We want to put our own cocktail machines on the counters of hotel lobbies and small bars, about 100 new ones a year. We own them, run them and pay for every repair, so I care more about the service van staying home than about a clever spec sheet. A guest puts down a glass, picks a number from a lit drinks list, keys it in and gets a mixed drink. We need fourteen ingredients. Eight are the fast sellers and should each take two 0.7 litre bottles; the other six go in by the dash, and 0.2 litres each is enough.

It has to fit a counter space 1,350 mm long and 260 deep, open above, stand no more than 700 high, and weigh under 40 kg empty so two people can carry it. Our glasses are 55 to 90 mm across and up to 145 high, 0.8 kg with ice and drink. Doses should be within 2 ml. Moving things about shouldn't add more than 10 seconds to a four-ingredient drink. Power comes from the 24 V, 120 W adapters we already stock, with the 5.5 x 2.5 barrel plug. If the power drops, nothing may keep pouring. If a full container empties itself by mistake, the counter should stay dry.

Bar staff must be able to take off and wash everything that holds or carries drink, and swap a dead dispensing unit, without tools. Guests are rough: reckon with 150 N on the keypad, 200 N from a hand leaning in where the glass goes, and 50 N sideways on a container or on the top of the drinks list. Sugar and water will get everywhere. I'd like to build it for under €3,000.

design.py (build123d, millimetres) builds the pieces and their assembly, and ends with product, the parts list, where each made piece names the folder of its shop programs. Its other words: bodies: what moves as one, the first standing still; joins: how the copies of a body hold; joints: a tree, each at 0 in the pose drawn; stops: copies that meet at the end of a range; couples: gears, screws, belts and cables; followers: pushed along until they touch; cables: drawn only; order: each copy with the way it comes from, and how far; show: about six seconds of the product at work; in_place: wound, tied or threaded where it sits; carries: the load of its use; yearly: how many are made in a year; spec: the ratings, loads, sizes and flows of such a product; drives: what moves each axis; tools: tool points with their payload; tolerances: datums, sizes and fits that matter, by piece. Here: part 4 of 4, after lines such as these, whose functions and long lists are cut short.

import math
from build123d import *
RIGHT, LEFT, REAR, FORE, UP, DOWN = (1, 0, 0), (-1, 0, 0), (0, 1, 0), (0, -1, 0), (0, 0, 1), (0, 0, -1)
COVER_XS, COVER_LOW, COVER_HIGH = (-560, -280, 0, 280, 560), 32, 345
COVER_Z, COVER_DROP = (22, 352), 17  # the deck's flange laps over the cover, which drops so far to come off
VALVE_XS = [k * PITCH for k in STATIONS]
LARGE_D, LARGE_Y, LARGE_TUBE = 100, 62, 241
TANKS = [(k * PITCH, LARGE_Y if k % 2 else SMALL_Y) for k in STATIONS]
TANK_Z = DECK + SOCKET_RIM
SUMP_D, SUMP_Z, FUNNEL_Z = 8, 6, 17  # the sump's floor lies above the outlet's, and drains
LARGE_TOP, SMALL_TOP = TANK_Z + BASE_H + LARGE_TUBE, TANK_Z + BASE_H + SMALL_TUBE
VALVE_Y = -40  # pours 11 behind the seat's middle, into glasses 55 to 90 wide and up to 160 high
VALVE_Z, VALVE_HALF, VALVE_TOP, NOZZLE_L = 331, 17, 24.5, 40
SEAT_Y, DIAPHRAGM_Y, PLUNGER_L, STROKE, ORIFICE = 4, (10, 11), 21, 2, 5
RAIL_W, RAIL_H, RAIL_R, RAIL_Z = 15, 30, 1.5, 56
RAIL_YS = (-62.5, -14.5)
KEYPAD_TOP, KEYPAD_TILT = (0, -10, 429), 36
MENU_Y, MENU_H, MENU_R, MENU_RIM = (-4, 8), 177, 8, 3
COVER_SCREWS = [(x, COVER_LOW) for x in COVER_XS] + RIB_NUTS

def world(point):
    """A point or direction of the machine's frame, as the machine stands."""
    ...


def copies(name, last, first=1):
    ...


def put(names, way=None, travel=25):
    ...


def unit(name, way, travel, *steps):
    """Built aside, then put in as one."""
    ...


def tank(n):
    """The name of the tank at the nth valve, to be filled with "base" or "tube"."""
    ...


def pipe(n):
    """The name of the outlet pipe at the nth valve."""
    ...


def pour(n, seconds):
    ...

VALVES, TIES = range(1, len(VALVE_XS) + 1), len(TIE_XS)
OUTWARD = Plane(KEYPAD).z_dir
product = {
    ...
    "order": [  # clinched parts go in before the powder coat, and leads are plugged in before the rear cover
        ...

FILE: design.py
        put(copies("Menu screw", 3), REAR), put(copies("Menu foot screw", 2), UP),
        *unit("left end", LEFT, 30, put("Left end plate-1"), put("Buffer-1", RIGHT),
              put(["Grip-1", "Heel-1"], LEFT), put(copies("Plate screw", 4), RIGHT), put("Heel foot-1", DOWN)),
        put(copies("End screw", 8) + copies("Rail screw", 4), LEFT),
        *unit("right end", RIGHT, 30, put("Right end plate-1"), put("Buffer-2", LEFT),
              put(["Grip-2", "Heel-2"], RIGHT), put(copies("Plate screw", 8, 5), LEFT), put("Heel foot-2", DOWN)),
        put(copies("End screw", 16, 9) + copies("Rail screw", 8, 5), RIGHT),
        put("Carriage cover-1", UP, 90), put(copies("Carriage screw", 4), UP, 40), put("Seat mat-1", UP),  # once the eccentrics are set on the finished track
        {"put": copies("Cable tie", 6, 3), "in_place": "tied"},
        *unit("rear cover", REAR, 25, put("Rear cover-1"), put(copies("Cover nut", 5), FORE))[:1],
        {"put": ["@rear cover"], "path": [(0, 0, -COVER_DROP), world((0, 30, 0))]},
        put(copies("Rear screw", len(COVER_SCREWS) + len(COVER_XS)), REAR),
        put("Drip tray-1", FORE, 120),
        *[step for n in VALVES for step in unit(
            f"tank {n}", UP, 280,
            put(tank(n).format("base")), put(tank(n).format("tube"), UP), put(f"Outlet adaptor-{n}", FORE), put(pipe(n), FORE), put(f"Elbow-{n}", FORE),
            put([f"Valve-{n}", f"Valve plunger-{n}"], DOWN))],
        put(copies("Lid plug", 8) + copies("Small lid", 6), UP), put(copies("Lid dome", 8), UP), put(copies("Lid knob", 8), UP),
    ],
    "show": [{"light": True, "seconds": 0.3}, *pour(3, 1.7), *pour(7, 1.4), *pour(10, 1.4), {"move": {"carriage": 0}, "seconds": 1.2}],
    "tolerances": {"together": [["Rail tie", "Rail"]]},
    "spec": {
        "grams": 32300,
        "size": [255, 1290, 630],
        "volts": 24,
        "watts": 120,  # the adapter's rating; the machine draws about 41
        "loads": [{"on": "Keypad face-1", "newtons": 150, "way": world(-OUTWARD)}, {"on": "Rail-1", "newtons": 200, "way": DOWN, "at": world((150, RAIL_YS[0], RAIL_Z + RAIL_H))},
                  {"on": "Menu holder-1", "newtons": 50, "way": world(REAR), "at": world((0, MENU_Y[0], KEYPAD_TOP[2] + MENU_H - 2))},
                  {"on": "Large tank tube-1", "newtons": 50, "way": world(RIGHT), "at": world((TANKS[0][0] - LARGE_D / 2, LARGE_Y, LARGE_TOP - 10))}],
        "flows": [{"of": "water", "bar": 0.03, "in": world((*TANKS[n - 1], TANK_Z + FUNNEL_Z - 2)), "out": world((VALVE_XS[n - 1], VALVE_Y, VALVE_Z - NOZZLE_L + 2)),
                   "open": {f"valve {n}": STROKE}, "shut": {f"valve {n}": 0}} for n in (1, 2)],
    },
}
